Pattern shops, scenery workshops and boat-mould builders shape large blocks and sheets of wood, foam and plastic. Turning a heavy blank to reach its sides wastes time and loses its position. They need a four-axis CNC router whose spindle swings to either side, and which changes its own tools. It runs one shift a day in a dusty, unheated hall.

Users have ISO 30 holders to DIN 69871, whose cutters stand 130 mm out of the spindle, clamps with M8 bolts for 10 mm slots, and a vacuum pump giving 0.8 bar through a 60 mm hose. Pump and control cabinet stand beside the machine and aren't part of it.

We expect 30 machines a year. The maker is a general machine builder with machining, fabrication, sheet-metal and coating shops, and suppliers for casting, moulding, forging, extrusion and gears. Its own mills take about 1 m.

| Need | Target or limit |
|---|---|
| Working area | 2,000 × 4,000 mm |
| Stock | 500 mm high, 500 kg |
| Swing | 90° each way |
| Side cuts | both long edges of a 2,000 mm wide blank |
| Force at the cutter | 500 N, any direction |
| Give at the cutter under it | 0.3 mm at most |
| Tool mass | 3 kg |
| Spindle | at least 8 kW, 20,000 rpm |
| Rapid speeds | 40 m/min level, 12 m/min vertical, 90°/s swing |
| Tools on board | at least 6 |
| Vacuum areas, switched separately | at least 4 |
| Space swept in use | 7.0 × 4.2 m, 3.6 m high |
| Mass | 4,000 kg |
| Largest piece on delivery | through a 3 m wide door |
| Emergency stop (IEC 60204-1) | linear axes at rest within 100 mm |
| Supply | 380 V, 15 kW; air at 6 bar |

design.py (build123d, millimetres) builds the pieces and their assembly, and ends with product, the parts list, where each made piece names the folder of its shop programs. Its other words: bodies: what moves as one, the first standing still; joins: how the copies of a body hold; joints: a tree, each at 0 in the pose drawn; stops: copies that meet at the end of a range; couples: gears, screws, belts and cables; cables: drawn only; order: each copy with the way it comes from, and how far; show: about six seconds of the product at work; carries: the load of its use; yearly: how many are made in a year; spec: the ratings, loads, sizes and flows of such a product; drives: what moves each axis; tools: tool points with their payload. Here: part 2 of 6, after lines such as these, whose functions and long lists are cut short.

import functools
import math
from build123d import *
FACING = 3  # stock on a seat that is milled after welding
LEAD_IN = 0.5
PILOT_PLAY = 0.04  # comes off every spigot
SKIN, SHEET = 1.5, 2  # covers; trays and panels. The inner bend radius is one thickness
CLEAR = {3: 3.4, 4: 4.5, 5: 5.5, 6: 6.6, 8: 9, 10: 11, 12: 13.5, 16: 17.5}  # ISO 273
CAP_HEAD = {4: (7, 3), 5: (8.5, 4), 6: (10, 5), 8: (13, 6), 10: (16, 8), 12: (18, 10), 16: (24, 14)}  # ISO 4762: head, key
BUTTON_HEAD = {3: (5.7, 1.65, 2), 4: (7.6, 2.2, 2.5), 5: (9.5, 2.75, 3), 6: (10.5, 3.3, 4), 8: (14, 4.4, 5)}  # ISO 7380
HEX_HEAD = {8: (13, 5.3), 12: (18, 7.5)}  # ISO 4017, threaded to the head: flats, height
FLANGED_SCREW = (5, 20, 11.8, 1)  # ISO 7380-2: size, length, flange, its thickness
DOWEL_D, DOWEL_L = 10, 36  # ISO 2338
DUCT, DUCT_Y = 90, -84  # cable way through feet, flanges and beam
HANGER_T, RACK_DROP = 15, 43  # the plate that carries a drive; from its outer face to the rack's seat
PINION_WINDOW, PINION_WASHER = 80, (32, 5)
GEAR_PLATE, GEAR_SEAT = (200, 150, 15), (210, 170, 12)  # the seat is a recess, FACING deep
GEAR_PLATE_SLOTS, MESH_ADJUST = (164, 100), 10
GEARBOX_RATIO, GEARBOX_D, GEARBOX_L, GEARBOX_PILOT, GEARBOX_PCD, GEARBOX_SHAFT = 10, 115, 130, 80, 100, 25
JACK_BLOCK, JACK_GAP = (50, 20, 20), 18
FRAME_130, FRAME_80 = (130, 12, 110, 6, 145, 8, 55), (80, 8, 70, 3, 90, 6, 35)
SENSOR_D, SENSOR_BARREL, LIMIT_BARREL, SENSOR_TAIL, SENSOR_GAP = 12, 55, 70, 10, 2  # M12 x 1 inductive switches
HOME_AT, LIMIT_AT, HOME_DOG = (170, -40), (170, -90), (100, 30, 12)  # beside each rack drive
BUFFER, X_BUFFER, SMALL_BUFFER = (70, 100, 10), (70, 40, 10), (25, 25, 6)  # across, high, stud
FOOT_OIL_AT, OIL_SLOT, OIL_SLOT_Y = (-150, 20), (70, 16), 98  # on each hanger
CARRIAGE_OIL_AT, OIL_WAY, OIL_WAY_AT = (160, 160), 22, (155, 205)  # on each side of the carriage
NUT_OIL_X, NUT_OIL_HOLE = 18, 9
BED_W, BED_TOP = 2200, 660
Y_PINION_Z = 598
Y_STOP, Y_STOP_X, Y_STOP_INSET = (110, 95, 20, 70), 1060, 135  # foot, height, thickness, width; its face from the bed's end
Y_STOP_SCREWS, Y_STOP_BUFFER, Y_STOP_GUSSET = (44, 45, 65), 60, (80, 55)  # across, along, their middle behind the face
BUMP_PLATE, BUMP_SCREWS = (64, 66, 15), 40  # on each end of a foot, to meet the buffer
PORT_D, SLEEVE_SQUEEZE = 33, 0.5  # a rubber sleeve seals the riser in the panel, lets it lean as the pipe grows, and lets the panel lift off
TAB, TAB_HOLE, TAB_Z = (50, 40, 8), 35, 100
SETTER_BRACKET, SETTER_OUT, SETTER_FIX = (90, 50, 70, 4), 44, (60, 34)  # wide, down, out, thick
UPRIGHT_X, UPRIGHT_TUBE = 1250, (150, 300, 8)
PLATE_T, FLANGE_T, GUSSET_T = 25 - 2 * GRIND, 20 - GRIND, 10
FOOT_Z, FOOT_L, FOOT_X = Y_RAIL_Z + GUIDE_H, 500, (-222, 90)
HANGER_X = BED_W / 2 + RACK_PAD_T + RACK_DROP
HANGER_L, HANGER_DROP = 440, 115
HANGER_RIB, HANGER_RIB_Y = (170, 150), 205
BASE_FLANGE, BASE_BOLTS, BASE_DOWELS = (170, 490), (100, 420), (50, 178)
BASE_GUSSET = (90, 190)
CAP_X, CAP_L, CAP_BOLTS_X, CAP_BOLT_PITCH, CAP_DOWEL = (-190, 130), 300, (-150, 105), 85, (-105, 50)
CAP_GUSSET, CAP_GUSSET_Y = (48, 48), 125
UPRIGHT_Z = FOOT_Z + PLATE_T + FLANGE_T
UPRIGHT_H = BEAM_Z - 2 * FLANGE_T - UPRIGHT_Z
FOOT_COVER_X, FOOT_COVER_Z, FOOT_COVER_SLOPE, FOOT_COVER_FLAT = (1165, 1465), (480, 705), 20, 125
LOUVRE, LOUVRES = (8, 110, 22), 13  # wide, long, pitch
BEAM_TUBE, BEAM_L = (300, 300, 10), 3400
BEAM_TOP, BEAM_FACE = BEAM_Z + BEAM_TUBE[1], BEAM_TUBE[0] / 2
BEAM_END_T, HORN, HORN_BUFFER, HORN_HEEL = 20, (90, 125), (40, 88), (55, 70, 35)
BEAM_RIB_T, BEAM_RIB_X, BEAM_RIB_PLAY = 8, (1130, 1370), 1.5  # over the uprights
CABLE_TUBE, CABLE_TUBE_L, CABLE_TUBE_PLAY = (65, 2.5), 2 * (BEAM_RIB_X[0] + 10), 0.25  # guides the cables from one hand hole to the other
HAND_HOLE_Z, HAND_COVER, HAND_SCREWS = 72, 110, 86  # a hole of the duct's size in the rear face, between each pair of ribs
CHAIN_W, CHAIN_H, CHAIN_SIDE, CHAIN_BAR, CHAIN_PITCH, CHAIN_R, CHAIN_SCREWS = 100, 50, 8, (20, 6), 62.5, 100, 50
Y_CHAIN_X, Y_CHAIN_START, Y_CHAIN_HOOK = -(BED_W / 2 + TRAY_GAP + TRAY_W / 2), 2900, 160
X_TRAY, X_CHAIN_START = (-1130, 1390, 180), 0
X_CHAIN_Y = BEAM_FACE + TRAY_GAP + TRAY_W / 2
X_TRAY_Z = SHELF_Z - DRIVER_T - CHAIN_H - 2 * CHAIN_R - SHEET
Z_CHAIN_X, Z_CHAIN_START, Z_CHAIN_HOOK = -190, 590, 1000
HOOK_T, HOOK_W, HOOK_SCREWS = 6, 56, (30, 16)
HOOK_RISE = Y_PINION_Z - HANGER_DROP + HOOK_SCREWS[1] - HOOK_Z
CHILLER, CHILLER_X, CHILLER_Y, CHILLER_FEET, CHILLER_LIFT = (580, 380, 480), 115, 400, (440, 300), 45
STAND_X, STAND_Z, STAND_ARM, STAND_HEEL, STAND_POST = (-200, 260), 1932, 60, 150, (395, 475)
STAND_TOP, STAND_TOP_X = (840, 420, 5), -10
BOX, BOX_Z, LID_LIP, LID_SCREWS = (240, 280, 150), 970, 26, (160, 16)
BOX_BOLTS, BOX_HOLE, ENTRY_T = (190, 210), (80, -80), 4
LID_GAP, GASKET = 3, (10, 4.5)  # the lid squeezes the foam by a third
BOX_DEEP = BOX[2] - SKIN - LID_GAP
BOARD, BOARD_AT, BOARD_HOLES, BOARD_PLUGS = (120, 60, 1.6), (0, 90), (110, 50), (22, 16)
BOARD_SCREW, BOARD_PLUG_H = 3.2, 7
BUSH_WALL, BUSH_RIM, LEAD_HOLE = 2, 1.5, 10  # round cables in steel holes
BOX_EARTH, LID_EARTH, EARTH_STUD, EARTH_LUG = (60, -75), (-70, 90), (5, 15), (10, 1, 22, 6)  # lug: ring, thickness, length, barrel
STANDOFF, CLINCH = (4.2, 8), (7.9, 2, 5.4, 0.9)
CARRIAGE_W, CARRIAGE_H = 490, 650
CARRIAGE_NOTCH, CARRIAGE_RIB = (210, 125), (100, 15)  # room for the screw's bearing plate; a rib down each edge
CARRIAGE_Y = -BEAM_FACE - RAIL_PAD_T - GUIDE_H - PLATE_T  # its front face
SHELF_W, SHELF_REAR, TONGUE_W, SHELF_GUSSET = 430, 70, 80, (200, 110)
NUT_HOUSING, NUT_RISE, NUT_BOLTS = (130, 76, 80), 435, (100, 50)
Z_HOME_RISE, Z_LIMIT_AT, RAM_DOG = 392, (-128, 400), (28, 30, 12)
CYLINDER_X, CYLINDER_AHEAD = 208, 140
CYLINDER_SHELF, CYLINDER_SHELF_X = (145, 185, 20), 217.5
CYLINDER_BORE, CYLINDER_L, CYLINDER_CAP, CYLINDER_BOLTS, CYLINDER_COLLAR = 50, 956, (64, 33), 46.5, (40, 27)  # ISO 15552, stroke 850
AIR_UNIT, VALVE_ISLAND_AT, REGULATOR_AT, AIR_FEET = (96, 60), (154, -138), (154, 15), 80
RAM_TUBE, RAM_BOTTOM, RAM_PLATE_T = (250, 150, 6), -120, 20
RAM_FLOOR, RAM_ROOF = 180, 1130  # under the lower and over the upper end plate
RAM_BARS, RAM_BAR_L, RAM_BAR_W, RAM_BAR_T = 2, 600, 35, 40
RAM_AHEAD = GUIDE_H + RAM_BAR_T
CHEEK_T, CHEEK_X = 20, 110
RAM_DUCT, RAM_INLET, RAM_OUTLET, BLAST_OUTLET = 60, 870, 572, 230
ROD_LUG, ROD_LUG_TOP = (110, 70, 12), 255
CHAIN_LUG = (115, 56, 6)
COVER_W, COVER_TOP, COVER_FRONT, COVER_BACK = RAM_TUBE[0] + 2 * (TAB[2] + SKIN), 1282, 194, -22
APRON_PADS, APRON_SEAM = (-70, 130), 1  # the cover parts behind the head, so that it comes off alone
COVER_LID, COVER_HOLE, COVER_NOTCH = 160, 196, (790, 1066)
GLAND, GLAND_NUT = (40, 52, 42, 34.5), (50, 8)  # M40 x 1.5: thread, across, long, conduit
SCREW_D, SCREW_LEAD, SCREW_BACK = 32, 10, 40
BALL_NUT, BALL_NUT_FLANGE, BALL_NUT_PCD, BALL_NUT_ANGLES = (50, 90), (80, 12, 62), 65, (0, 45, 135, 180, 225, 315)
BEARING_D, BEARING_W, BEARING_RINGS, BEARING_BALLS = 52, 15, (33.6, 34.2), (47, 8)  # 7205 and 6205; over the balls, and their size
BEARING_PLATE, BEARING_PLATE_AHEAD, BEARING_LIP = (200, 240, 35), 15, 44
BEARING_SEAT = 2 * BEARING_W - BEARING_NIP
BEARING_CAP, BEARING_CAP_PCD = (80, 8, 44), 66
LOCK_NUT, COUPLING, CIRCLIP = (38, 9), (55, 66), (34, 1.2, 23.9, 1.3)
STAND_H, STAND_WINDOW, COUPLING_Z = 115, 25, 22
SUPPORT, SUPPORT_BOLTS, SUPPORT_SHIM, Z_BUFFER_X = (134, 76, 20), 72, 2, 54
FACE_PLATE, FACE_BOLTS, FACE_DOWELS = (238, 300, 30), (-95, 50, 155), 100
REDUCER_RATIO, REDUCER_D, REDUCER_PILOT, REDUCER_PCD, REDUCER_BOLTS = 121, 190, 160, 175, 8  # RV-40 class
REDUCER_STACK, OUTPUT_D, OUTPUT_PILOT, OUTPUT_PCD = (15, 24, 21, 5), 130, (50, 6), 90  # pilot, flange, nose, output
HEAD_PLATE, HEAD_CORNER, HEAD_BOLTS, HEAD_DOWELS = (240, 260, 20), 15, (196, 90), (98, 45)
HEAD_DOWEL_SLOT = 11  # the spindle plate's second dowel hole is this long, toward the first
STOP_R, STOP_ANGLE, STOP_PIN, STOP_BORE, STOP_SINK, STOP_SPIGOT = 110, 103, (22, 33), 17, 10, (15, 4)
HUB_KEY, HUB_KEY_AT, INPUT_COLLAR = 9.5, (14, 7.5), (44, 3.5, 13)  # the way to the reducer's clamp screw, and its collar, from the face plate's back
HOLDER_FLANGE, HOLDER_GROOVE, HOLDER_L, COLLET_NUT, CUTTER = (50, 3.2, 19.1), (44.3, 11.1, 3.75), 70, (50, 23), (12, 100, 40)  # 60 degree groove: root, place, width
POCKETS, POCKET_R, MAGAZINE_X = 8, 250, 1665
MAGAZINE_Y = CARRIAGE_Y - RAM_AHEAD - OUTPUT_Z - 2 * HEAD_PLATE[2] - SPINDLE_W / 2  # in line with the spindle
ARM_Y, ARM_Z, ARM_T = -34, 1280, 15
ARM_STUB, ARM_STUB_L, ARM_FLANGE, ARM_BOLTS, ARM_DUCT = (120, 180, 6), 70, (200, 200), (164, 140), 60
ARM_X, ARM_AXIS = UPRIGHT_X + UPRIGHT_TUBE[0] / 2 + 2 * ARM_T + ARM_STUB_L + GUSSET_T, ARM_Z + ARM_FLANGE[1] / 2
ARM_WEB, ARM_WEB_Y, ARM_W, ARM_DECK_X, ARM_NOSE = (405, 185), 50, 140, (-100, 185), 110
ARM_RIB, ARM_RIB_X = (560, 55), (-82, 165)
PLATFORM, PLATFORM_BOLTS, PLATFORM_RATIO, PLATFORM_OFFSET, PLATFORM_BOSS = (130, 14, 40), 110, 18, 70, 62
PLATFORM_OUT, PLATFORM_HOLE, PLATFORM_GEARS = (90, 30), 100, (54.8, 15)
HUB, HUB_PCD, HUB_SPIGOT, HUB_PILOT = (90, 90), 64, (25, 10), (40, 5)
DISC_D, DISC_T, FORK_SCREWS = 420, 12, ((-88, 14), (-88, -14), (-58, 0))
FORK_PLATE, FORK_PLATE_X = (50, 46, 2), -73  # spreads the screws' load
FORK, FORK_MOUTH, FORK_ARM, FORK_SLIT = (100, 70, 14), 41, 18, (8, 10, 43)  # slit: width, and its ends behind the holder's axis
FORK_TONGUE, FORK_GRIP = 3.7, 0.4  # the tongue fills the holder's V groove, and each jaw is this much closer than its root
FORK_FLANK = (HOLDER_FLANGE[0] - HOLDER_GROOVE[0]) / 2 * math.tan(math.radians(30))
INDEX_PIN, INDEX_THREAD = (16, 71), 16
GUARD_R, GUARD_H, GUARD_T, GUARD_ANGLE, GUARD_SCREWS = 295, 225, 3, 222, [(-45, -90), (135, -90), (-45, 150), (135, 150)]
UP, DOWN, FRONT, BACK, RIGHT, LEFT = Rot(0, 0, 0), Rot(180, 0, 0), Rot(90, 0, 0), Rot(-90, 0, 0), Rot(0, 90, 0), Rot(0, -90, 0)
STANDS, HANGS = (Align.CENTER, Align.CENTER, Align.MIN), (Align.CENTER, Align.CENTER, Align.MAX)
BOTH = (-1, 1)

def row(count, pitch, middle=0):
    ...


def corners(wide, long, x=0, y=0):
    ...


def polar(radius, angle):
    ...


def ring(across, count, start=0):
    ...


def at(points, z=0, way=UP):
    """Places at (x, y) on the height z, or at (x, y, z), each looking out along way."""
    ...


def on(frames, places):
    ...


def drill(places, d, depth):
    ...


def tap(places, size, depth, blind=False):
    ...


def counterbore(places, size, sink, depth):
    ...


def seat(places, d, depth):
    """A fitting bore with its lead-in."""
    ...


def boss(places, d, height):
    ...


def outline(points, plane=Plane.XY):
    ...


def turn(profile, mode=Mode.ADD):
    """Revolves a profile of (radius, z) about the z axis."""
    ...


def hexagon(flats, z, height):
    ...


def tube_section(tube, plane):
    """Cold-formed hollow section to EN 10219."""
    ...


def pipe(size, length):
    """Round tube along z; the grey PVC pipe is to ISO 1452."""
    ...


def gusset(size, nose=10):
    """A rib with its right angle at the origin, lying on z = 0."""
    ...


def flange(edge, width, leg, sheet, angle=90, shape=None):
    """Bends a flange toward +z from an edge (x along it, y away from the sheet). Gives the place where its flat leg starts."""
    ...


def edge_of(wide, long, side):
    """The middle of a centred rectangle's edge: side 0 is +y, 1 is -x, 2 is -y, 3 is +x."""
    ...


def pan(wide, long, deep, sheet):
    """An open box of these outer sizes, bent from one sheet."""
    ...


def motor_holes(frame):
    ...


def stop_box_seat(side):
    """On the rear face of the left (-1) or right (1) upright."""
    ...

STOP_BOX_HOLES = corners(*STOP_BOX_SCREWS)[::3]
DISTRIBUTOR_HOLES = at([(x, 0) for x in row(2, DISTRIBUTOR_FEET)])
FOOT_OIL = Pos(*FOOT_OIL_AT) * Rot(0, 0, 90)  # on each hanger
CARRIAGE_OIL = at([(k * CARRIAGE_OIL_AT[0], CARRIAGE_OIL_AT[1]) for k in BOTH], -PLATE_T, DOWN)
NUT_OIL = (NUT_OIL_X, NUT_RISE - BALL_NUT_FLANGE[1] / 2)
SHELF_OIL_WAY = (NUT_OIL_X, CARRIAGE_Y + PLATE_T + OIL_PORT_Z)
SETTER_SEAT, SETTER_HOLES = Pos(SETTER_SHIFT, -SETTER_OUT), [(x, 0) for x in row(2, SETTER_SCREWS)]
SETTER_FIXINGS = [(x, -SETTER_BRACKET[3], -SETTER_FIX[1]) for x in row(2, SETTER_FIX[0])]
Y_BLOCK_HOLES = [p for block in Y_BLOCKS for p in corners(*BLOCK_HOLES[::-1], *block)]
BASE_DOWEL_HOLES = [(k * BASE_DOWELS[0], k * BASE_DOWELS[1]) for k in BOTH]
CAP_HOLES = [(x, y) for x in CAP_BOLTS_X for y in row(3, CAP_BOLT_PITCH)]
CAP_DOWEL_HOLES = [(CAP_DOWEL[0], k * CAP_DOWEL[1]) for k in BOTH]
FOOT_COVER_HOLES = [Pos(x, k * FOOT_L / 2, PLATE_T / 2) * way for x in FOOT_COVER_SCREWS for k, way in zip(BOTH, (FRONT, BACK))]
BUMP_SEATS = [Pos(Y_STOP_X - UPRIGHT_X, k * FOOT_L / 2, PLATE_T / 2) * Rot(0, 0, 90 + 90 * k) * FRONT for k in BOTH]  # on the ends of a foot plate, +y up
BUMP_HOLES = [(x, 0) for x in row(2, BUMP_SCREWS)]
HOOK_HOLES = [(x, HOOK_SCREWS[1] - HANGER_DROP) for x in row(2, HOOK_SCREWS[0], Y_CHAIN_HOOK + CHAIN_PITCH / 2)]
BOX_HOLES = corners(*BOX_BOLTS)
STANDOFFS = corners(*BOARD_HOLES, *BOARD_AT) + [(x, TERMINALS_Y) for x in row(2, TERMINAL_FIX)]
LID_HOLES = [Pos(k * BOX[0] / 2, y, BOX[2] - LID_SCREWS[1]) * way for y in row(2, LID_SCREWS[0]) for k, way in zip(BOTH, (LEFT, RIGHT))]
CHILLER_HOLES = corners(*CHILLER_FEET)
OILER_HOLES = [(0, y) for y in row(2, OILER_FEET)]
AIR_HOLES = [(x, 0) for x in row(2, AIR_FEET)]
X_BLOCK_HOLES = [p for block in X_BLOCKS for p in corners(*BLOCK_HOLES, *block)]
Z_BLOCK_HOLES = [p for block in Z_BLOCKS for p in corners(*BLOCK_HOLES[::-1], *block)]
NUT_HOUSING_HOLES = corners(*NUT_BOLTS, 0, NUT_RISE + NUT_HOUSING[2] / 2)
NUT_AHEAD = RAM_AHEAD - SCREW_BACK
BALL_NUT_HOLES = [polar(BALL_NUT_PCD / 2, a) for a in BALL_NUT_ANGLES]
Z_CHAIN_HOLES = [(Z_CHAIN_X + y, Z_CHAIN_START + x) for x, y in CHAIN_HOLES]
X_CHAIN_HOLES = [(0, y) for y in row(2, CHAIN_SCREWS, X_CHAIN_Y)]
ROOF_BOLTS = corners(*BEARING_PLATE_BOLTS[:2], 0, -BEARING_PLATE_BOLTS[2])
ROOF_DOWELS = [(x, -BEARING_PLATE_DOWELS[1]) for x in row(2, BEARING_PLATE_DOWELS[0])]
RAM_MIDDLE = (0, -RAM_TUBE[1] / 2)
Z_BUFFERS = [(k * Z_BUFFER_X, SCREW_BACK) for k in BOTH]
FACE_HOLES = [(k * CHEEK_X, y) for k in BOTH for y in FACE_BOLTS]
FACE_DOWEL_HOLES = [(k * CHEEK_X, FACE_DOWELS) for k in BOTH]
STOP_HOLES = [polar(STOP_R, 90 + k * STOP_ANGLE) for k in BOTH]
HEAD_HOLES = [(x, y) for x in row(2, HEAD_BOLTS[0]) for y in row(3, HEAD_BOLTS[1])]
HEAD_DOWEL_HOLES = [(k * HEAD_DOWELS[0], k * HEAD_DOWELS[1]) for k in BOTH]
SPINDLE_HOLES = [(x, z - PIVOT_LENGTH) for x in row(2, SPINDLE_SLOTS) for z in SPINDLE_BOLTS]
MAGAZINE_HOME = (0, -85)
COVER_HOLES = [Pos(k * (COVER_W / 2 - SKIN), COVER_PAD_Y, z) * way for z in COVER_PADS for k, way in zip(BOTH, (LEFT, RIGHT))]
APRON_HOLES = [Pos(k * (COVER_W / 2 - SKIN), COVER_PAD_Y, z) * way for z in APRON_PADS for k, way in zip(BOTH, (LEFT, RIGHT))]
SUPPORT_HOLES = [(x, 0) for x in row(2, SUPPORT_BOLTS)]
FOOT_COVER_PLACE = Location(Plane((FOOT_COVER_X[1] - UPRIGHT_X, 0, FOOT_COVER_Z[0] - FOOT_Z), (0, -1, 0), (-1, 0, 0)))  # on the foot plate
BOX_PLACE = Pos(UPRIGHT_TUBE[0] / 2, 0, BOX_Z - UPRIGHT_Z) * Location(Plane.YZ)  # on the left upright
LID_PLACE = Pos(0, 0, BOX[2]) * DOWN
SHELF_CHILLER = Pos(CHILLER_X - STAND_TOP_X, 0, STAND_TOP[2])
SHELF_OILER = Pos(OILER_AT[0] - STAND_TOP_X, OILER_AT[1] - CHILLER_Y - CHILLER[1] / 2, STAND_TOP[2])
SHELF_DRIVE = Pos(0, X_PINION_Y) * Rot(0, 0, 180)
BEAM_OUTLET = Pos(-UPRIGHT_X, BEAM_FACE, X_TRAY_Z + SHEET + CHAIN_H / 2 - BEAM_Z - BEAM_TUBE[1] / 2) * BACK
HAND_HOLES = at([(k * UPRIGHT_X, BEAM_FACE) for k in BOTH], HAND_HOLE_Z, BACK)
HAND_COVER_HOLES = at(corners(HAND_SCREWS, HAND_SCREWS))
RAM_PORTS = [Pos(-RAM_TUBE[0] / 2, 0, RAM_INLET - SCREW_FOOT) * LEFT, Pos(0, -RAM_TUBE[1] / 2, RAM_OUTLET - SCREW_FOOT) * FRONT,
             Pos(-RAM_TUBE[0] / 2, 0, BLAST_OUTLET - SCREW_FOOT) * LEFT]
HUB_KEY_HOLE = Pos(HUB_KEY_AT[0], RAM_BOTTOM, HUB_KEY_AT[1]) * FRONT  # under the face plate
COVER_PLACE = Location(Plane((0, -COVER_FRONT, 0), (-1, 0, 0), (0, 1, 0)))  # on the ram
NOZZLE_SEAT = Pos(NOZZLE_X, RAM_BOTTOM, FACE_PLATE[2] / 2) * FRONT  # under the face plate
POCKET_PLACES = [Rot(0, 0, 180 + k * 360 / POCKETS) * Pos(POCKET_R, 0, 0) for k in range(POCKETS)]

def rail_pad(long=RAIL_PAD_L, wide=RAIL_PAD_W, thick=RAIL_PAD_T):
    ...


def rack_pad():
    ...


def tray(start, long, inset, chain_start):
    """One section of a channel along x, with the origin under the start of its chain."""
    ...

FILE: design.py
def make_setter_bracket():
    """The origin is on its top, in the plane of the table frame's front."""
    wide, down, out, thick = SETTER_BRACKET
    with BuildPart() as bracket:
        with Locations((0, -2 * thick)):
            Box(wide, out - 2 * thick, thick, align=(Align.CENTER, Align.MAX, Align.MAX))
        flange(Pos(0, -2 * thick) * Rot(0, 180, 0), wide, down - 2 * thick, thick)
        drill(on([SETTER_SEAT], at(SETTER_HOLES)), CLEAR[5], thick)
        drill(at(SETTER_FIXINGS, way=FRONT), CLEAR[4], thick)
    return bracket.part


# ================================================================ feet and uprights
def make_foot_plate():
    with BuildPart() as foot:
        with BuildSketch():
            with Locations((sum(FOOT_X) / 2, 0)):
                RectangleRounded(FOOT_X[1] - FOOT_X[0], FOOT_L, 5)
            with Locations((0, DUCT_Y)):
                Circle(DUCT / 2, mode=Mode.SUBTRACT)
        extrude(amount=PLATE_T)
        drill(at(Y_BLOCK_HOLES, PLATE_T), CLEAR[6], PLATE_T)
        tap(at(corners(*BASE_BOLTS), PLATE_T), 16, PLATE_T)
        drill(at(BASE_DOWEL_HOLES, PLATE_T), DOWEL_D, PLATE_T)
        tap(FOOT_COVER_HOLES, 5, 12, blind=True)
        tap(on(BUMP_SEATS, at(BUMP_HOLES)), 8, 16, blind=True)
    return foot.part


def make_bump_plate():
    """Meets a buffer's full face, which the foot plate's edge would cut into. The origin lies on the foot, between the screws."""
    thick = BUMP_PLATE[2]
    with BuildPart() as plate:
        with Locations((0, BED_TOP + Y_STOP[2] + Y_STOP_BUFFER - FOOT_Z - PLATE_T / 2)):
            Box(*BUMP_PLATE, align=STANDS)
        counterbore(at(BUMP_HOLES, thick), 8, 9, thick)
    return plate.part


def drive_holes(place):
    """Seat, window, slot screws and switches of a rack drive, in a plate whose outer face is at place."""
    with BuildSketch(Plane(place)) as recess:
        RectangleRounded(*GEAR_SEAT)
    extrude(recess.sketch, -FACING, mode=Mode.SUBTRACT)
    drill([place], PINION_WINDOW, HANGER_T)
    tap(on([place], at(corners(*GEAR_PLATE_SLOTS))), 10, HANGER_T)
    drill(on([place], at([HOME_AT, LIMIT_AT])), SENSOR_D, HANGER_T)


def make_hanger():
    with BuildPart() as hanger:
        with Locations((0, -HANGER_DROP)):
            Box(HANGER_L, HANGER_DROP + FOOT_Z - Y_PINION_Z, HANGER_T, align=(Align.CENTER, Align.MIN, Align.MAX))
        drive_holes(Pos())
        tap(at([(-x, y) for x, y in HOOK_HOLES]), 6, HANGER_T)
        tap(on([FOOT_OIL], DISTRIBUTOR_HOLES), 5, HANGER_T)
        with BuildSketch():  # for the oil lines
            with Locations((FOOT_OIL_AT[0], OIL_SLOT_Y)):
                SlotOverall(*OIL_SLOT)
        extrude(amount=-HANGER_T, mode=Mode.SUBTRACT)
    return hanger.part


def make_hanger_rib():
    return gusset(HANGER_RIB)


def make_jack_block():
    with BuildPart() as block:
        Box(*JACK_BLOCK, align=(Align.CENTER, Align.MAX, Align.MIN))
        tap(at([(0, 0, JACK_BLOCK[2] / 2)], way=BACK), 8, JACK_BLOCK[1])
    return block.part


def make_gearbox_plate():
    thick = GEAR_PLATE[2]
    with BuildPart() as plate:
        Box(*GEAR_PLATE, align=STANDS)
        seat(at([(0, 0)], thick), GEARBOX_PILOT, thick)
        counterbore(at(ring(GEARBOX_PCD, 4, 45), 0, DOWN), 8, 9, thick)
        with BuildSketch():
            with Locations(*corners(*GEAR_PLATE_SLOTS)):
                SlotCenterToCenter(MESH_ADJUST, CLEAR[10], rotation=90)
        extrude(amount=thick, mode=Mode.SUBTRACT)
    return plate.part


def make_pinion_washer():
    across, thick = PINION_WASHER
    with BuildPart() as disc:
        Cylinder(across / 2, thick, align=STANDS)
        drill(at([(0, 0)], thick), CLEAR[8], thick)
    return disc.part


def make_chain_hook():
    """Hangs from the left hanger; the origin is on its underside, in the hanger's outer face."""
    reach, rise = -Y_CHAIN_X - HANGER_X, HOOK_RISE
    with BuildPart() as hook:
        with Locations((0, -2 * HOOK_T)):
            Box(HOOK_W, reach + CHAIN_W / 2 - 2 * HOOK_T, HOOK_T, align=(Align.CENTER, Align.MAX, Align.MIN))
        flange(Pos(0, -2 * HOOK_T), HOOK_W, rise + HOOK_SCREWS[1] / 2 + 2 - 2 * HOOK_T, HOOK_T)
        drill(at([(0, y) for y in row(2, CHAIN_SCREWS, -reach)], HOOK_T), CLEAR[6], HOOK_T)
        drill(at([(x, -HOOK_T, rise) for x in row(2, HOOK_SCREWS[0])], way=FRONT), CLEAR[6], HOOK_T)
    return hook.part


def make_foot_cover():
    """Its outer side lies on z = 0, with y up from the lower edge."""
    deep, high, flat = FOOT_COVER_X[1] - FOOT_COVER_X[0], FOOT_COVER_Z[1] - FOOT_COVER_Z[0], FOOT_L - 2 * SKIN
    rise, leg = FOOT_COVER_FLAT * math.tan(math.radians(FOOT_COVER_SLOPE)), deep - 2 * SKIN
    end = [(-high / 2, 0), (high / 2, 0), (high / 2, 2 * SKIN), (high / 2 + rise, FOOT_COVER_FLAT), (high / 2 + rise, leg), (-high / 2, leg)]
    with BuildPart() as cover:
        Box(flat, high, SKIN, align=(Align.CENTER, Align.MIN, Align.MIN))
        flange(Pos(0, high), flat, FOOT_COVER_FLAT, SKIN, 90 - FOOT_COVER_SLOPE)
        for k, side in ((1, 1), (-1, 3)):
            flange(Pos(0, high / 2) * edge_of(flat, high, side), high, leg, SKIN, shape=[(k * u, v) for u, v in end])
        with BuildSketch():  # cooling slots
            with Locations(*[(x, high / 2) for x in row(LOUVRES, LOUVRE[2])]):
                SlotOverall(LOUVRE[1], LOUVRE[0], rotation=90)
        extrude(amount=SKIN, mode=Mode.SUBTRACT)
        drill([FOOT_COVER_PLACE.inverse() * p * Pos(0, 0, SKIN) for p in FOOT_COVER_HOLES], CLEAR[5], SKIN)
    return cover.part


def make_base_flange():
    with BuildPart() as base:
        with BuildSketch():
            RectangleRounded(*BASE_FLANGE, 10)
            with Locations((0, DUCT_Y)):
                Circle(DUCT / 2, mode=Mode.SUBTRACT)
        extrude(amount=FLANGE_T)
        drill(at(corners(*BASE_BOLTS), FLANGE_T), CLEAR[16], FLANGE_T)
        drill(at(BASE_DOWEL_HOLES, FLANGE_T), DOWEL_D, FLANGE_T)
    return base.part


def upright_tube(side):
    with BuildPart() as upright:
        extrude(tube_section(UPRIGHT_TUBE, Plane.XY), UPRIGHT_H)
        tap(on([stop_box_seat(side)], at(STOP_BOX_HOLES)), 4, UPRIGHT_TUBE[2])
        drill([stop_box_seat(side)], LEAD_HOLE, UPRIGHT_TUBE[2])
    return upright.part


def make_left_upright():
    with BuildPart() as upright:
        add(upright_tube(-1))
        tap(on([BOX_PLACE], at(BOX_HOLES)), 6, UPRIGHT_TUBE[2])
        tap(on([BOX_PLACE], at([BOX_EARTH])), 5, UPRIGHT_TUBE[2])
        drill(on([BOX_PLACE], at([(0, BOX_HOLE[1])])), BOX_HOLE[0], UPRIGHT_TUBE[2])
    return upright.part


def make_right_upright():
    with BuildPart() as upright:
        add(upright_tube(1))
        drill(at([(UPRIGHT_TUBE[0] / 2, ARM_Y, ARM_AXIS - UPRIGHT_Z)], way=RIGHT), ARM_DUCT, UPRIGHT_TUBE[2])
    return upright.part


def make_base_gusset():
    return gusset(BASE_GUSSET)


def make_cap_gusset():
    return gusset(CAP_GUSSET)


def cap_plate():
    with BuildPart() as plate:
        with BuildSketch():
            with Locations((sum(CAP_X) / 2, 0)):
                RectangleRounded(CAP_X[1] - CAP_X[0], CAP_L, 10)
            with Locations((0, DUCT_Y)):
                Circle(DUCT / 2, mode=Mode.SUBTRACT)
        extrude(amount=FLANGE_T)
        drill(at(CAP_DOWEL_HOLES, FLANGE_T), DOWEL_D, FLANGE_T)
    return plate.part


def make_cap_flange():
    with BuildPart() as cap:
        add(cap_plate())
        drill(at(CAP_HOLES, FLANGE_T), CLEAR[12], FLANGE_T)
    return cap.part


# ================================================================ beam
def make_beam_pad():
    with BuildPart() as pad:
        add(cap_plate())
        tap(at(CAP_HOLES, FLANGE_T), 12, FLANGE_T)
    return pad.part


def make_beam():
    with BuildPart() as beam:
        extrude(tube_section(BEAM_TUBE, Plane.YZ), BEAM_L / 2, both=True)
        drill(at([(k * UPRIGHT_X, k * DUCT_Y) for k in BOTH], -BEAM_TUBE[1] / 2, DOWN), DUCT, BEAM_TUBE[2])
        drill([BEAM_OUTLET, *HAND_HOLES], DUCT, BEAM_TUBE[2])
        tap(on(HAND_HOLES, HAND_COVER_HOLES), 6, BEAM_TUBE[2])
    return beam.part


def make_beam_rib():
    inside = BEAM_TUBE[0] - 2 * BEAM_TUBE[2] - 2 * BEAM_RIB_PLAY
    with BuildPart() as rib:
        with BuildSketch() as sketch:
            Rectangle(inside, inside)
            chamfer(sketch.vertices(), 2 * BEAM_TUBE[2])
            Circle(CABLE_TUBE[0] / 2 + CABLE_TUBE_PLAY, mode=Mode.SUBTRACT)
        extrude(amount=BEAM_RIB_T / 2, both=True)
    return rib.part


def make_cable_tube():
    return pipe(CABLE_TUBE, CABLE_TUBE_L)


def make_hand_hole_cover():
    with BuildPart() as cover:
        with BuildSketch():
            RectangleRounded(HAND_COVER, HAND_COVER, (HAND_COVER - HAND_SCREWS) / 2)
        extrude(amount=SHEET)
        drill(on([Pos(0, 0, SHEET)], HAND_COVER_HOLES), CLEAR[6], SHEET)
    return cover.part


def make_beam_end():
    """Closes the beam, and rises in a horn for the buffer."""
    half, top = BEAM_FACE, BEAM_TUBE[1]
    with BuildPart() as end:
        with BuildSketch() as sketch:
            add(outline([(-half, 0), (half, 0), (half, top), (HORN[0] - half, top), (HORN[0] - half, top + HORN[1]), (-half, top + HORN[1])]))
            fillet(sketch.vertices(), 2 * BEAM_TUBE[2])
        extrude(amount=BEAM_END_T / 2, both=True)
        tap(at([(HORN_BUFFER[0] - half, top + HORN_BUFFER[1])], BEAM_END_T / 2), X_BUFFER[2], BEAM_END_T)
    return end.part


def make_horn_heel():
    """Ties the foot of a horn to the beam's top."""
    with BuildPart() as heel:
        Box(*HORN_HEEL, align=(Align.CENTER, Align.MAX, Align.MIN))
    return heel.part


def make_x_rail_pad():
    return rail_pad()


def make_x_rack_pad():
    return rack_pad()


def make_x_tray():
    return tray(*X_TRAY, X_CHAIN_START)


def make_chiller_bracket():
    """Reaches under the X tray and up behind it; the origin is on the beam's rear face, at the tray's underside."""
    front, rear = (y - BEAM_FACE for y in STAND_POST)
    top, far = STAND_Z - X_TRAY_Z, CHILLER_Y + CHILLER[1] - BEAM_FACE
    with BuildPart() as bracket:
        with BuildSketch() as sketch:
            add(outline([(STAND_ARM, 0), (GUSSET_T, STAND_HEEL), (0, STAND_HEEL), (0, -STAND_ARM), (rear, -STAND_ARM), (far, top - STAND_ARM / 2), (far, top), (front, top), (front, 0)]))
            fillet(sketch.vertices().sort_by_distance((front, 0))[0], GUSSET_T)
        extrude(amount=GUSSET_T / 2, both=True)
    return bracket.part


def make_chiller_shelf():
    with BuildPart() as shelf:
        with BuildSketch():
            RectangleRounded(*STAND_TOP[:2], 20)
        extrude(amount=STAND_TOP[2])
        drill(on([SHELF_CHILLER], at(CHILLER_HOLES)) + on([SHELF_OILER], at(OILER_HOLES)), CLEAR[6], STAND_TOP[2])
    return shelf.part


def make_junction_box():
    """A channel; its two ends are welded in."""
    flat = BOX[0] - 4 * SKIN
    with BuildPart() as box:
        Box(flat, BOX[1], SKIN, align=STANDS)
        for side in (1, 3):
            flange(edge_of(flat, BOX[1], side), BOX[1], BOX_DEEP - 2 * SKIN, SKIN)
        drill(at(BOX_HOLES, SKIN), CLEAR[6], SKIN)
        drill(at([BOX_EARTH], SKIN), CLEAR[5], SKIN)
        drill(at([(0, BOX_HOLE[1])], SKIN), BOX_HOLE[0], SKIN)
        drill(at(STANDOFFS, SKIN), STANDOFF[0], SKIN)
        drill(LID_HOLES, CLINCH[2], SKIN)
    return box.part


def make_junction_end():
    with BuildPart() as end:
        with BuildSketch() as sketch:
            Rectangle(BOX[0] - 2 * SKIN, BOX_DEEP - SKIN, align=(Align.CENTER, Align.MIN))
            fillet(sketch.vertices().group_by(Axis.Y)[0], SKIN)
        extrude(amount=SKIN)
    return end.part


def make_junction_lid():
    with BuildPart() as lid:
        add(pan(BOX[0] + 2 * SKIN, BOX[1] + 2 * SKIN + 1, LID_LIP, SKIN))
        drill([LID_PLACE.inverse() * p * Pos(0, 0, SKIN) for p in LID_HOLES], CLEAR[4], SKIN)
        drill(at([LID_EARTH], SKIN), EARTH_STUD[0], SKIN)
    return lid.part


def make_sensor_board():
    with BuildPart() as board:
        Box(*BOARD, align=STANDS)
        drill(at(corners(*BOARD_HOLES), BOARD[2]), BOARD_SCREW, BOARD[2])
    return board.part


# ================================================================ carriage
def make_carriage_plate():
    """Its front face lies on z = 0, with y up from the lower edge."""
    with BuildPart() as plate:
        with BuildSketch():
            with Locations((0, CARRIAGE_H / 2)):
                RectangleRounded(CARRIAGE_W, CARRIAGE_H, 5)
            with Locations((0, CARRIAGE_H)):
                RectangleRounded(CARRIAGE_NOTCH[0], 2 * CARRIAGE_NOTCH[1], 10, mode=Mode.SUBTRACT)
        extrude(amount=-PLATE_T)
        drill(at(X_BLOCK_HOLES + Z_BLOCK_HOLES + Z_CHAIN_HOLES), CLEAR[6], PLATE_T)
        drill(at(NUT_HOUSING_HOLES), CLEAR[10], PLATE_T)
        drill(at([(0, Z_HOME_RISE), Z_LIMIT_AT]), SENSOR_D, PLATE_T)
        drill(at([(k * OIL_WAY_AT[0], OIL_WAY_AT[1]) for k in BOTH]), OIL_WAY, PLATE_T)
        drill(at([NUT_OIL]), NUT_OIL_HOLE, PLATE_T)
        tap(on(CARRIAGE_OIL, DISTRIBUTOR_HOLES), 5, 10, blind=True)
    return plate.part


def make_carriage_rib():
    """Stiffens the plate from the lower X blocks to over the upper Z blocks; the right one carries the cylinder's shelf."""
    deep, thick = CARRIAGE_RIB
    with BuildPart() as rib:
        Box(thick, CARRIAGE_H - CYLINDER_SHELF[2], deep, align=(Align.CENTER, Align.MIN, Align.MIN))
    return rib.part


def make_drive_shelf():
    """Lies over the beam, and a tongue reaches back to the X chain. Its top is on z = 0, over the beam's middle."""
    half, tongue, front, far = SHELF_W / 2, TONGUE_W / 2, CARRIAGE_Y + PLATE_T, X_CHAIN_Y + CHAIN_W / 2
    side = [(half, front), (half, SHELF_REAR), (2 * tongue, SHELF_REAR), (tongue, SHELF_REAR + tongue), (tongue, far)]
    with BuildPart() as shelf:
        extrude(outline(side + [(-x, y) for x, y in side[::-1]]), HANGER_T, dir=(0, 0, -1))
        drive_holes(SHELF_DRIVE)
        drill(at(X_CHAIN_HOLES), CLEAR[6], HANGER_T)
        drill(at([SHELF_OIL_WAY]), NUT_OIL_HOLE, HANGER_T)
        tap(on(at([VALVE_ISLAND_AT, REGULATOR_AT]), at(AIR_HOLES)), 5, HANGER_T)
    return shelf.part


def make_shelf_gusset():
    return gusset(SHELF_GUSSET)


def make_cylinder_shelf():
    """The origin is on its top, on the cylinder's axis."""
    wide, deep, thick = CYLINDER_SHELF
    with BuildPart() as shelf:
        with BuildSketch() as sketch:
            with Locations((CYLINDER_SHELF_X - CYLINDER_X, CYLINDER_AHEAD - deep / 2)):
                Rectangle(wide, deep)
            fillet(sketch.vertices().group_by(Axis.Y)[0], 15)
        extrude(amount=-thick)
        drill(at([(0, 0)]), CYLINDER_COLLAR[0] + 1, thick)
        drill(at(corners(CYLINDER_BOLTS, CYLINDER_BOLTS)), CLEAR[8], thick)
    return shelf.part


def make_nut_housing():
    """The origin is on its underside, on the screw's axis."""
    wide, deep, high = NUT_HOUSING
    with BuildPart() as housing:
        with Locations((0, NUT_AHEAD)):
            Box(wide, deep, high, align=(Align.CENTER, Align.MAX, Align.MIN))
        seat(at([(0, 0)], 0, DOWN), BALL_NUT[0], high)
        tap(at(BALL_NUT_HOLES, 0, DOWN), 8, 16, blind=True)
        tap(at([(x, NUT_AHEAD, y - NUT_RISE) for x, y in NUT_HOUSING_HOLES], way=BACK), 10, 20, blind=True)
    return housing.part


# ================================================================ ram: z up, the tube's back on y = 0
def make_ram_tube():
    with BuildPart() as tube:
        extrude(tube_section(RAM_TUBE, Plane.XY), RAM_ROOF - RAM_FLOOR - 2 * RAM_PLATE_T)
        for port, across in zip(RAM_PORTS, (DUCT, RAM_DUCT, LEAD_HOLE)):
            drill([port], across, RAM_TUBE[2])
    return tube.part


def ram_end_plate():
    with BuildPart() as plate:
        with BuildSketch():
            with Locations(RAM_MIDDLE):
                Rectangle(*RAM_TUBE[:2])
                Circle(RAM_DUCT / 2, mode=Mode.SUBTRACT)
        extrude(amount=RAM_PLATE_T)
    return plate.part


def make_ram_floor():
    with BuildPart() as floor:
        add(ram_end_plate())
        tap(at([(x, 0, RAM_PLATE_T / 2) for x in row(2, SUPPORT_BOLTS)], way=BACK), 8, 18, blind=True)
    return floor.part


def make_ram_roof():
    with BuildPart() as roof:
        add(ram_end_plate())
        tap(at(ROOF_BOLTS, RAM_PLATE_T), 10, RAM_PLATE_T)
        drill(at(ROOF_DOWELS, RAM_PLATE_T), DOWEL_D, RAM_PLATE_T)
    return roof.part


def make_z_rail_bar():
    return rail_pad(RAM_BAR_L, RAM_BAR_W, RAM_BAR_T)


def make_ram_dog():
    with BuildPart() as dog:
        Box(*RAM_DOG, align=STANDS)
    return dog.part


def make_cheek():
    """Its front edge lies on z = 0; y is the height over the swing axis."""
    with BuildPart() as cheek:
        with Locations((0, RAM_BOTTOM)):
            Box(CHEEK_T, RAM_FLOOR - RAM_BOTTOM, RAM_TUBE[1], align=(Align.CENTER, Align.MIN, Align.MAX))
        tap(at([(0, y) for y in FACE_BOLTS]), 10, 20, blind=True)
        drill(at([(0, FACE_DOWELS)]), DOWEL_D, 20)
    return cheek.part


def make_rod_lug():
    with BuildPart() as lug:
        with BuildSketch() as sketch:
            with Locations((RAM_TUBE[0] / 2 - CYLINDER_X, 0)):
                Rectangle(*ROD_LUG[:2], align=(Align.MIN, Align.CENTER))
            fillet(sketch.vertices().group_by(Axis.X)[-1], 20)
        extrude(amount=-ROD_LUG[2])
        drill(at([(0, 0)]), CLEAR[16], ROD_LUG[2])
    return lug.part


def make_chain_lug():
    with BuildPart() as lug:
        with Locations((-RAM_TUBE[0] / 2 - Z_CHAIN_X, 0)):
            Box(*CHAIN_LUG, align=(Align.MAX, Align.CENTER, Align.MIN))
        drill(at([(x, 0) for x in row(2, CHAIN_SCREWS)], CHAIN_LUG[2]), CLEAR[6], CHAIN_LUG[2])
    return lug.part


def screw_pad(thick):
    with BuildPart() as pad:
        Box(TAB[1], TAB[1], thick, align=HANGS)
        tap(at([(0, 0)]), 5, thick)
    return pad.part


def make_cover_pad():
    return screw_pad(TAB[2])


def make_apron_pad():
    return screw_pad(COVER_W / 2 - SKIN - CHEEK_X - CHEEK_T / 2)

def make_bearing_plate():
    thick, screw = BEARING_PLATE[2], Pos(0, SCREW_BACK, BEARING_PLATE[2])
    with BuildPart() as plate:
        with Locations((0, -BEARING_PLATE_AHEAD)):
            Box(*BEARING_PLATE, align=STANDS)
        seat([screw], BEARING_D, BEARING_SEAT)
        drill([screw], BEARING_LIP, thick)
        tap(on([screw], at(ring(BEARING_CAP_PCD, 4, 45))), 5, 12, blind=True)
        tap(on([screw], at(motor_holes(FRAME_130))), 8, 18, blind=True)
        drill(at(ROOF_BOLTS, thick), CLEAR[10], thick)
        drill(at(ROOF_DOWELS, thick), DOWEL_D, thick)
        drill(at([RAM_MIDDLE], thick), RAM_DUCT, thick)
        tap(at(Z_BUFFERS, 0, DOWN), SMALL_BUFFER[2], 12, blind=True)
    return plate.part


def make_bearing_cap():
    """Clamps the outer rings, and centres the motor stand."""
    across, thick, bore = BEARING_CAP
    with BuildPart() as cap:
        Cylinder((across - PILOT_PLAY) / 2, thick, align=STANDS)
        chamfer(cap.edges().group_by(Axis.Z)[-1], LEAD_IN)
        drill(at([(0, 0)], thick), bore, thick)
        drill(at(ring(BEARING_CAP_PCD, 4, 45), thick), CLEAR[5], thick)
    return cap.part


def make_motor_stand():
    side, _, pilot, pilot_h = FRAME_130[:4]
    with BuildPart() as stand:
        Box(side, side, STAND_H, align=STANDS)
        seat(at([(0, 0)], STAND_H), pilot, pilot_h + 2)
        seat(at([(0, 0)], 0, DOWN), BEARING_CAP[0], STAND_H)
        drill(at(motor_holes(FRAME_130), STAND_H), CLEAR[8], STAND_H)
        drill(at([(0, side / 2, COUPLING_Z + COUPLING[1] - 10)], way=BACK), STAND_WINDOW, side / 2)  # for the coupling's key
    return stand.part


def make_support_shim():
    """Its thickness is picked at assembly, to bring the tail bearing in line with the rails."""
    with BuildPart() as shim:
        Box(SUPPORT[0], SUPPORT[2], SUPPORT_SHIM, align=STANDS)
        drill(at(SUPPORT_HOLES, SUPPORT_SHIM), CLEAR[8], SUPPORT_SHIM)
    return shim.part


def make_screw_support():
    """Its seat runs right through, so that the tail bearing floats both ways."""
    wide, deep, thick = SUPPORT
    with BuildPart() as support:
        with Locations((0, deep)):
            Box(wide, deep - SUPPORT_SHIM, thick, align=(Align.CENTER, Align.MAX, Align.MIN))
        seat(at([(0, SCREW_BACK)], thick), BEARING_D, thick)
        tap(at(Z_BUFFERS, thick), SMALL_BUFFER[2], thick)
        counterbore(at([(x, deep, thick / 2) for x in row(2, SUPPORT_BOLTS)], way=BACK), 8, 9, deep)
    return support.part


def ram_channel(low, high, screws):
    """Its face lies on z = 0 and the sides turn toward +z; y is the height over the swing axis, and +x is the machine's left."""
    flat, middle = COVER_W - 4 * SKIN, (low + high) / 2
    with BuildPart() as channel:
        with Locations((0, middle)):
            Box(flat, high - low, SKIN, align=STANDS)
        for side in (1, 3):
            flange(Pos(0, middle) * edge_of(flat, high - low, side), high - low, COVER_FRONT - COVER_BACK - 2 * SKIN, SKIN)
        drill([COVER_PLACE.inverse() * p * Pos(0, 0, SKIN) for p in screws], CLEAR[5], SKIN)
    return channel.part


def make_ram_apron():
    with BuildPart() as apron:
        add(ram_channel(RAM_BOTTOM, RAM_FLOOR - APRON_SEAM, APRON_HOLES))
        with BuildSketch():  # round the reducer, the stop pins and the swing switch
            Circle(COVER_HOLE / 2)
            for angle in (90 - STOP_ANGLE, 90, 90 + STOP_ANGLE):
                with Locations(polar(STOP_R / 2, angle)):
                    SlotCenterToCenter(STOP_R, STOP_PIN[0] + 4, rotation=angle)
        extrude(amount=SKIN, mode=Mode.SUBTRACT)
    return apron.part


def make_ram_cover():
    """All its notches are open to the rear, so that it slides off forward."""
    top, leg, cables = COVER_TOP - 2 * SKIN, COVER_FRONT - COVER_BACK, COVER_FRONT + RAM_MIDDLE[1]
    with BuildPart() as cover:
        add(ram_channel(RAM_FLOOR, top, COVER_HOLES))
        flange(Pos(0, top), COVER_W - 4 * SKIN, COVER_LID - 2 * SKIN, SKIN)
        drill(at([(0, RAM_OUTLET)], SKIN), GLAND[0] + 0.5, SKIN)
        drill(at([(0, COVER_TOP, cables)], way=BACK), RAM_DUCT, SKIN)
        with Locations((0, COVER_TOP, cables)):  # for the Z motor's cables
            Box(RAM_DUCT, 4 * SKIN, leg, align=STANDS, mode=Mode.SUBTRACT)
        with Locations((COVER_W / 2, sum(COVER_NOTCH) / 2, COVER_FRONT - RAM_TUBE[1] + 2 * RAM_TUBE[2])):  # for the Z chain's lug and cables
            Box(4 * SKIN, COVER_NOTCH[1] - COVER_NOTCH[0], leg, align=STANDS, mode=Mode.SUBTRACT)
        with Locations((-COVER_W / 2, ROD_LUG_TOP - ROD_LUG[2] / 2, COVER_FRONT - CYLINDER_AHEAD + RAM_AHEAD - ROD_LUG[1] / 2 - GUSSET_T)):  # for the rod's lug
            Box(4 * SKIN, ROD_LUG[2] + 2 * GUSSET_T, leg, align=STANDS, mode=Mode.SUBTRACT)
        with Locations((COVER_W / 2, BLAST_OUTLET, cables - LEAD_HOLE)):  # for the nozzle's hose
            Box(4 * SKIN, 2 * LEAD_HOLE, leg, align=STANDS, mode=Mode.SUBTRACT)
    return cover.part


# ================================================================ swing head: z toward the front, the origin on the swing axis
def make_face_plate():
    thick = FACE_PLATE[2]
    with BuildPart() as plate:
        with Locations((0, RAM_BOTTOM)):
            Box(*FACE_PLATE, align=(Align.CENTER, Align.MIN, Align.MIN))
        seat(at([(0, 0)], thick), REDUCER_PILOT, REDUCER_STACK[0] + 1)
        drill(at([(0, 0)], thick), FRAME_80[2], thick)
        tap(at(motor_holes(FRAME_80), 0, DOWN), 6, thick - REDUCER_STACK[0] - 1)
        tap(at(ring(REDUCER_PCD, REDUCER_BOLTS, 180 / REDUCER_BOLTS), thick), 8, 20, blind=True)
        tap(at(STOP_HOLES, thick), 10, 20, blind=True)
        drill(at(STOP_HOLES, thick), STOP_SPIGOT[0], STOP_SPIGOT[1] + LEAD_IN)
        drill(at(FACE_HOLES, thick), CLEAR[10], thick)
        drill(at(FACE_DOWEL_HOLES, thick), DOWEL_D, thick)
        drill(at([(0, STOP_R)], thick), SENSOR_D, thick)
        tap([NOZZLE_SEAT], 8, 14, blind=True)
        drill([HUB_KEY_HOLE], HUB_KEY, -RAM_BOTTOM - FRAME_80[2] / 3)
    return plate.part


def make_stop_pin():
    """Its spigot takes the blow. The head of its screw lies flush, which gives the swing switch a full face to sense."""
    (across, high), (spigot, deep) = STOP_PIN, STOP_SPIGOT
    with BuildPart() as pin:
        Cylinder(across / 2, high, align=STANDS)
        Cylinder((spigot - PILOT_PLAY) / 2, deep, align=HANGS)
        chamfer(pin.edges().group_by(Axis.Z)[-1] + pin.edges().group_by(Axis.Z)[0], LEAD_IN)
        drill(at([(0, 0)], high), CLEAR[10], high + deep)
        drill(at([(0, 0)], high), STOP_BORE, STOP_SINK)
    return pin.part


def head_plate():
    with BuildPart() as plate:
        with BuildSketch():
            RectangleRounded(*HEAD_PLATE[:2], HEAD_CORNER)
        extrude(amount=HEAD_PLATE[2])
    return plate.part


def make_swing_plate():
    thick = HEAD_PLATE[2]
    with BuildPart() as plate:
        add(head_plate())
        seat(at([(0, 0)], 0, DOWN), OUTPUT_PILOT[0], thick)
        drill(at(HEAD_DOWEL_HOLES, thick), DOWEL_D, thick)
        counterbore(at(ring(OUTPUT_PCD, 6), thick), 10, 11, thick)
        tap(at(HEAD_HOLES + [(0, STOP_R)], thick), 10, thick)
        drill(at([(0, STOP_R)], 0, DOWN), STOP_SPIGOT[0], STOP_SPIGOT[1] + LEAD_IN)
    return plate.part


def make_spindle_plate():
    """One dowel locates it in a round hole; the other clocks it in a slot, which takes up the scatter of their distance."""
    thick = HEAD_PLATE[2]
    with BuildPart() as plate:
        add(head_plate())
        drill(at(HEAD_DOWEL_HOLES[:1], thick), DOWEL_D, thick)
        with BuildSketch():
            with Locations(HEAD_DOWEL_HOLES[1]):
                SlotOverall(HEAD_DOWEL_SLOT, DOWEL_D, rotation=math.degrees(math.atan2(HEAD_DOWELS[1], HEAD_DOWELS[0])))
        extrude(amount=thick, mode=Mode.SUBTRACT)
        drill(at(HEAD_HOLES, thick), CLEAR[10], thick)
        counterbore(at(SPINDLE_HOLES, 0, DOWN), 8, 9, thick)
    return plate.part


# ================================================================ magazine
def make_arm_stub():
    with BuildPart() as stub:
        extrude(tube_section(ARM_STUB, Plane.XY), ARM_STUB_L)
    return stub.part


def arm_flange():
    with BuildPart() as plate:
        with BuildSketch():
            RectangleRounded(*ARM_FLANGE, 10)
            Circle(ARM_DUCT / 2, mode=Mode.SUBTRACT)
        extrude(amount=ARM_T)
    return plate.part


def make_arm_pad():
    with BuildPart() as plate:
        add(arm_flange())
        tap(at(corners(*ARM_BOLTS), ARM_T), 12, ARM_T)
    return plate.part


def make_arm_flange():
    with BuildPart() as plate:
        add(arm_flange())
        drill(at(corners(*ARM_BOLTS), ARM_T), CLEAR[12], ARM_T)
    return plate.part


def make_stub_cap():
    with BuildPart() as plate:
        Box(ARM_W, ARM_FLANGE[1], GUSSET_T, align=STANDS)
        drill(at([(0, 0)], GUSSET_T), ARM_DUCT, GUSSET_T)
    return plate.part


def make_arm_web():
    return gusset(ARM_WEB)


def make_arm_rib():
    return gusset(ARM_RIB)


def make_arm_deck():
    """Runs out from the upright, then forward to the carousel, whose axis is the origin."""
    root, rear, front = ARM_X - MAGAZINE_X, ARM_Y + ARM_W / 2 - MAGAZINE_Y, ARM_Y - ARM_W / 2 - MAGAZINE_Y
    with BuildPart() as deck:
        with BuildSketch() as sketch:
            add(outline([(root, rear), (root, front), (ARM_DECK_X[0], front), (ARM_DECK_X[0], -ARM_NOSE), (ARM_DECK_X[1], -ARM_NOSE), (ARM_DECK_X[1], rear)]))
            fillet(sketch.vertices().filter_by(lambda v: v.X > root + 1), 15)
            Circle(PLATFORM_HOLE / 2, mode=Mode.SUBTRACT)
        extrude(amount=ARM_T)
        tap(at(corners(PLATFORM_BOLTS, PLATFORM_BOLTS), ARM_T), 8, ARM_T)
        tap(at(GUARD_SCREWS, ARM_T), 6, ARM_T)
        drill(at([MAGAZINE_HOME], ARM_T), SENSOR_D, ARM_T)
    return deck.part


def make_guard_lid():
    tip = polar(GUARD_R, GUARD_ANGLE / 2)
    with BuildPart() as lid:
        with BuildSketch():
            with BuildLine():
                CenterArc((0, 0), GUARD_R, -GUARD_ANGLE / 2, GUARD_ANGLE)
                Line(tip, (tip[0], -tip[1]))
            make_face()
        extrude(amount=-GUARD_T)
        drill(at([(0, 0)]), PLATFORM_HOLE, GUARD_T)
        drill(at([MAGAZINE_HOME]), SENSOR_D + 2, GUARD_T)
        drill(at(GUARD_SCREWS), CLEAR[6], GUARD_T)
    return lid.part


def make_guard_band():
    with BuildPart() as band:
        revolve(outline([(GUARD_R - SHEET, 0), (GUARD_R, 0), (GUARD_R, GUARD_H), (GUARD_R - SHEET, GUARD_H)], Plane.XZ), Axis.Z, GUARD_ANGLE)
    return band.part


def make_carousel_hub():
    radius, high = HUB[0] / 2, HUB[1]
    low, top = (HUB_SPIGOT[0] - PILOT_PLAY) / 2, (HUB_PILOT[0] - PILOT_PLAY) / 2
    with BuildPart() as hub:
        turn([(0, -HUB_SPIGOT[1]), (low - LEAD_IN, -HUB_SPIGOT[1]), (low, LEAD_IN - HUB_SPIGOT[1]), (low, 0), (radius, 0), (radius, high),
              (top, high), (top, high + HUB_PILOT[1] - LEAD_IN), (top - LEAD_IN, high + HUB_PILOT[1]), (0, high + HUB_PILOT[1])])
        drill(at(ring(HUB_PCD, 6), high), CLEAR[8] + 1.5, high)
    return hub.part


def make_carousel_disc():
    with BuildPart() as disc:
        Cylinder(DISC_D / 2, DISC_T, align=STANDS)
        drill(at([(0, 0)], DISC_T), HUB_SPIGOT[0], DISC_T)
        drill(at(ring(HUB_PCD, 6), DISC_T), CLEAR[8], DISC_T)
        tap(on(POCKET_PLACES, at(FORK_SCREWS, DISC_T)), 6, DISC_T)
        drill(at([MAGAZINE_HOME], DISC_T), CLEAR[6], DISC_T)
    return disc.part


def make_index_pin():
    """Passes under the magazine's home switch."""
    with BuildPart() as pin:
        Cylinder(INDEX_PIN[0] / 2, INDEX_PIN[1], align=STANDS)
        chamfer(pin.edges().group_by(Axis.Z)[-1], LEAD_IN)
        tap(at([(0, 0)], 0, DOWN), 6, INDEX_THREAD, blind=True)
    return pin.part


def make_fork_plate():
    with BuildPart() as plate:
        with BuildSketch():
            with Locations((FORK_PLATE_X, 0)):
                RectangleRounded(*FORK_PLATE[:2], 4)
        extrude(amount=FORK_PLATE[2])
        drill(at(FORK_SCREWS, FORK_PLATE[2]), CLEAR[6], FORK_PLATE[2])
    return plate.part


def fork_outline():
    """A seat behind the holder, and two jaws that slits let spring. The origin is on the holder's axis, which snaps in from +x past the lips."""
    root, rim, (slit, near, far) = HOLDER_GROOVE[0] / 2, HOLDER_FLANGE[0] / 2, FORK_SLIT
    lip, mouth = math.sqrt(root ** 2 - (FORK_MOUTH / 2) ** 2), FORK_MOUTH / 2 - FORK_GRIP
    with BuildSketch() as jaws:
        with Locations((0, FORK_GRIP)):
            Circle(root)
        with Locations((0, -FORK_GRIP)):
            Circle(root, mode=Mode.INTERSECT)
    with BuildSketch() as back:
        Circle(root)
        with Locations((-near, 0)):
            Rectangle(rim, 2 * rim, align=(Align.MAX, Align.CENTER), mode=Mode.INTERSECT)
    with BuildSketch() as sketch:
        with Locations((FORK_ARM, 0)):
            Rectangle(FORK[0] + FORK_ARM, FORK[1], align=(Align.MAX, Align.CENTER))
        fillet(sketch.vertices(), 4)
        add([jaws.sketch, back.sketch, outline([(lip, -mouth), (FORK_ARM, -rim), (FORK_ARM, rim), (lip, mouth)])], mode=Mode.SUBTRACT)
        with Locations(*[(-(near + far) / 2, k * (rim - slit / 2)) for k in BOTH]):
            SlotCenterToCenter(far - near, slit, mode=Mode.SUBTRACT)
    return sketch.sketch


def make_tool_fork():
    thick, root, rim = FORK[2], HOLDER_GROOVE[0] / 2, HOLDER_FLANGE[0] / 2
    with BuildPart() as fork:
        extrude(fork_outline(), thick)
        for k in BOTH:  # the tongue's flank, and the room for the holder's flange
            face = Plane((0, 0, (thick + k * FORK_TONGUE) / 2), (1, 0, 0), (0, 0, k))
            with BuildSketch(face):
                with Locations((rim, 0)):
                    SlotCenterToCenter(2 * rim, 2 * root)
            extrude(amount=FORK_FLANK, taper=-60, mode=Mode.SUBTRACT)
            with BuildSketch(face.offset(FORK_FLANK)):
                with Locations((rim, 0)):
                    SlotCenterToCenter(2 * rim, 2 * rim)
            extrude(amount=thick, mode=Mode.SUBTRACT)
        drill(at(FORK_SCREWS, thick), CLEAR[6], thick)
    return fork.part


# ================================================================ bought: screws, nuts, pins
@functools.cache
def cap_screw(size, length):
    head, key = CAP_HEAD[size]
    with BuildPart() as screw:
        turn([(0, -length), (size / 2 - 0.6, -length), (size / 2, 0.6 - length), (size / 2, 0), (head / 2, 0), (head / 2, 0.9 * size), (head / 2 - 0.1 * size, size), (0, size)])
        extrude(*hexagon(key, size, -0.55 * size), mode=Mode.SUBTRACT)
    return screw.part


@functools.cache
def button_screw(size, length):
    head, high, key = BUTTON_HEAD[size]
    with BuildPart() as screw:
        turn([(0, -length), (size / 2 - 0.5, -length), (size / 2, 0.5 - length), (size / 2, 0), (head / 2, 0), (head / 2, 0.15 * high), (0.42 * head, 0.55 * high),
              (0.26 * head, high), (0, high)])
        extrude(*hexagon(key, high, -0.6 * high), mode=Mode.SUBTRACT)
    return screw.part


def make_flanged_screw():
    size, length, across, thick = FLANGED_SCREW
    with BuildPart() as screw:
        add(button_screw(size, length))
        Cylinder(across / 2, thick, align=STANDS)
    return screw.part


def hex_screw(size, length):
    flats, high = HEX_HEAD[size]
    with BuildPart() as screw:
        extrude(*hexagon(flats, 0, high))
        turn([(0, 0), (flats / 2, 0), (0.6 * flats, 0.15 * high), (0.6 * flats, 0.85 * high), (flats / 2, high), (0, high)], Mode.INTERSECT)
        turn([(0, -length), (size / 2 - 0.6, -length), (size / 2, 0.6 - length), (size / 2, 0), (0, 0)])
    return screw.part


def nut(size, flats, high):
    with BuildPart() as part:
        extrude(*hexagon(flats, 0, high))
        turn([(0, 0), (flats / 2, 0), (0.6 * flats, 0.15 * high), (0.6 * flats, 0.85 * high), (flats / 2, high), (0, high)], Mode.INTERSECT)
        drill(at([(0, 0)], high), size, high)
    return part.part


def washer(bore, across, thick):
    with BuildPart() as part:
        Cylinder(across / 2, thick, align=STANDS)
        drill(at([(0, 0)], thick), bore, thick)
    return part.part


def make_dowel():
    with BuildPart() as dowel:
        Cylinder(DOWEL_D / 2, DOWEL_L, align=STANDS)
        chamfer(dowel.edges().filter_by(GeomType.CIRCLE), 1)
    return dowel.part


def make_clinch_nut():
    across, high, shank, deep = CLINCH
    with BuildPart() as clinch:
        turn([(2, -deep), (shank / 2, -deep), (shank / 2, 0), (across / 2, 0), (across / 2, high), (2, high)])
    return clinch.part


def buffer(size):
    across, high, stud = size
    with BuildPart() as part:
        Cylinder(across / 2, high, align=STANDS)
        fillet(part.edges().group_by(Axis.Z)[-1], across / 10)
        Cylinder(stud / 2, stud + 2, align=HANGS)
    return part.part


def bush(hole, long):
    """Lines a cable's hole; its rim stands on z = 0."""
    outer, inner = hole / 2, hole / 2 - BUSH_WALL
    with BuildPart() as part:
        turn([(inner, -long), (outer, -long), (outer, 0), (outer + BUSH_WALL, 0), (outer + BUSH_WALL, BUSH_RIM), (inner, BUSH_RIM)])
    return part.part


def make_entry_plate(leads):
    """A rubber plate that seals and grips each lead, given by its place and diameter."""
    with BuildPart() as plate:
        add(bush(BOX_HOLE[0] + 2 * SLEEVE_SQUEEZE, SKIN + UPRIGHT_TUBE[2] + 1))
        boss(at([(0, 0)], BUSH_RIM - ENTRY_T), BOX_HOLE[0], ENTRY_T)
        for place, across in leads:
            drill(at([place], BUSH_RIM), across + 0.2, ENTRY_T)
    return plate.part


def make_lid_gasket():
    wide, thick = GASKET
    with BuildPart() as gasket:
        Box(*BOX[:2], thick, align=STANDS)
        fillet(gasket.edges().group_by(Axis.Z)[0], SKIN)
        Box(BOX[0] - 2 * wide, BOX[1] - 2 * wide, thick, align=STANDS, mode=Mode.SUBTRACT)
    return gasket.part


def make_hole_plug():
    shank, rim = (HUB_KEY + SLEEVE_SQUEEZE) / 2, HUB_KEY / 2 + BUSH_RIM
    with BuildPart() as plug:
        turn([(0, -6), (shank - LEAD_IN, -6), (shank, -5), (shank, 0), (rim, 0), (rim, BUSH_RIM), (0, BUSH_RIM)])
    return plug.part
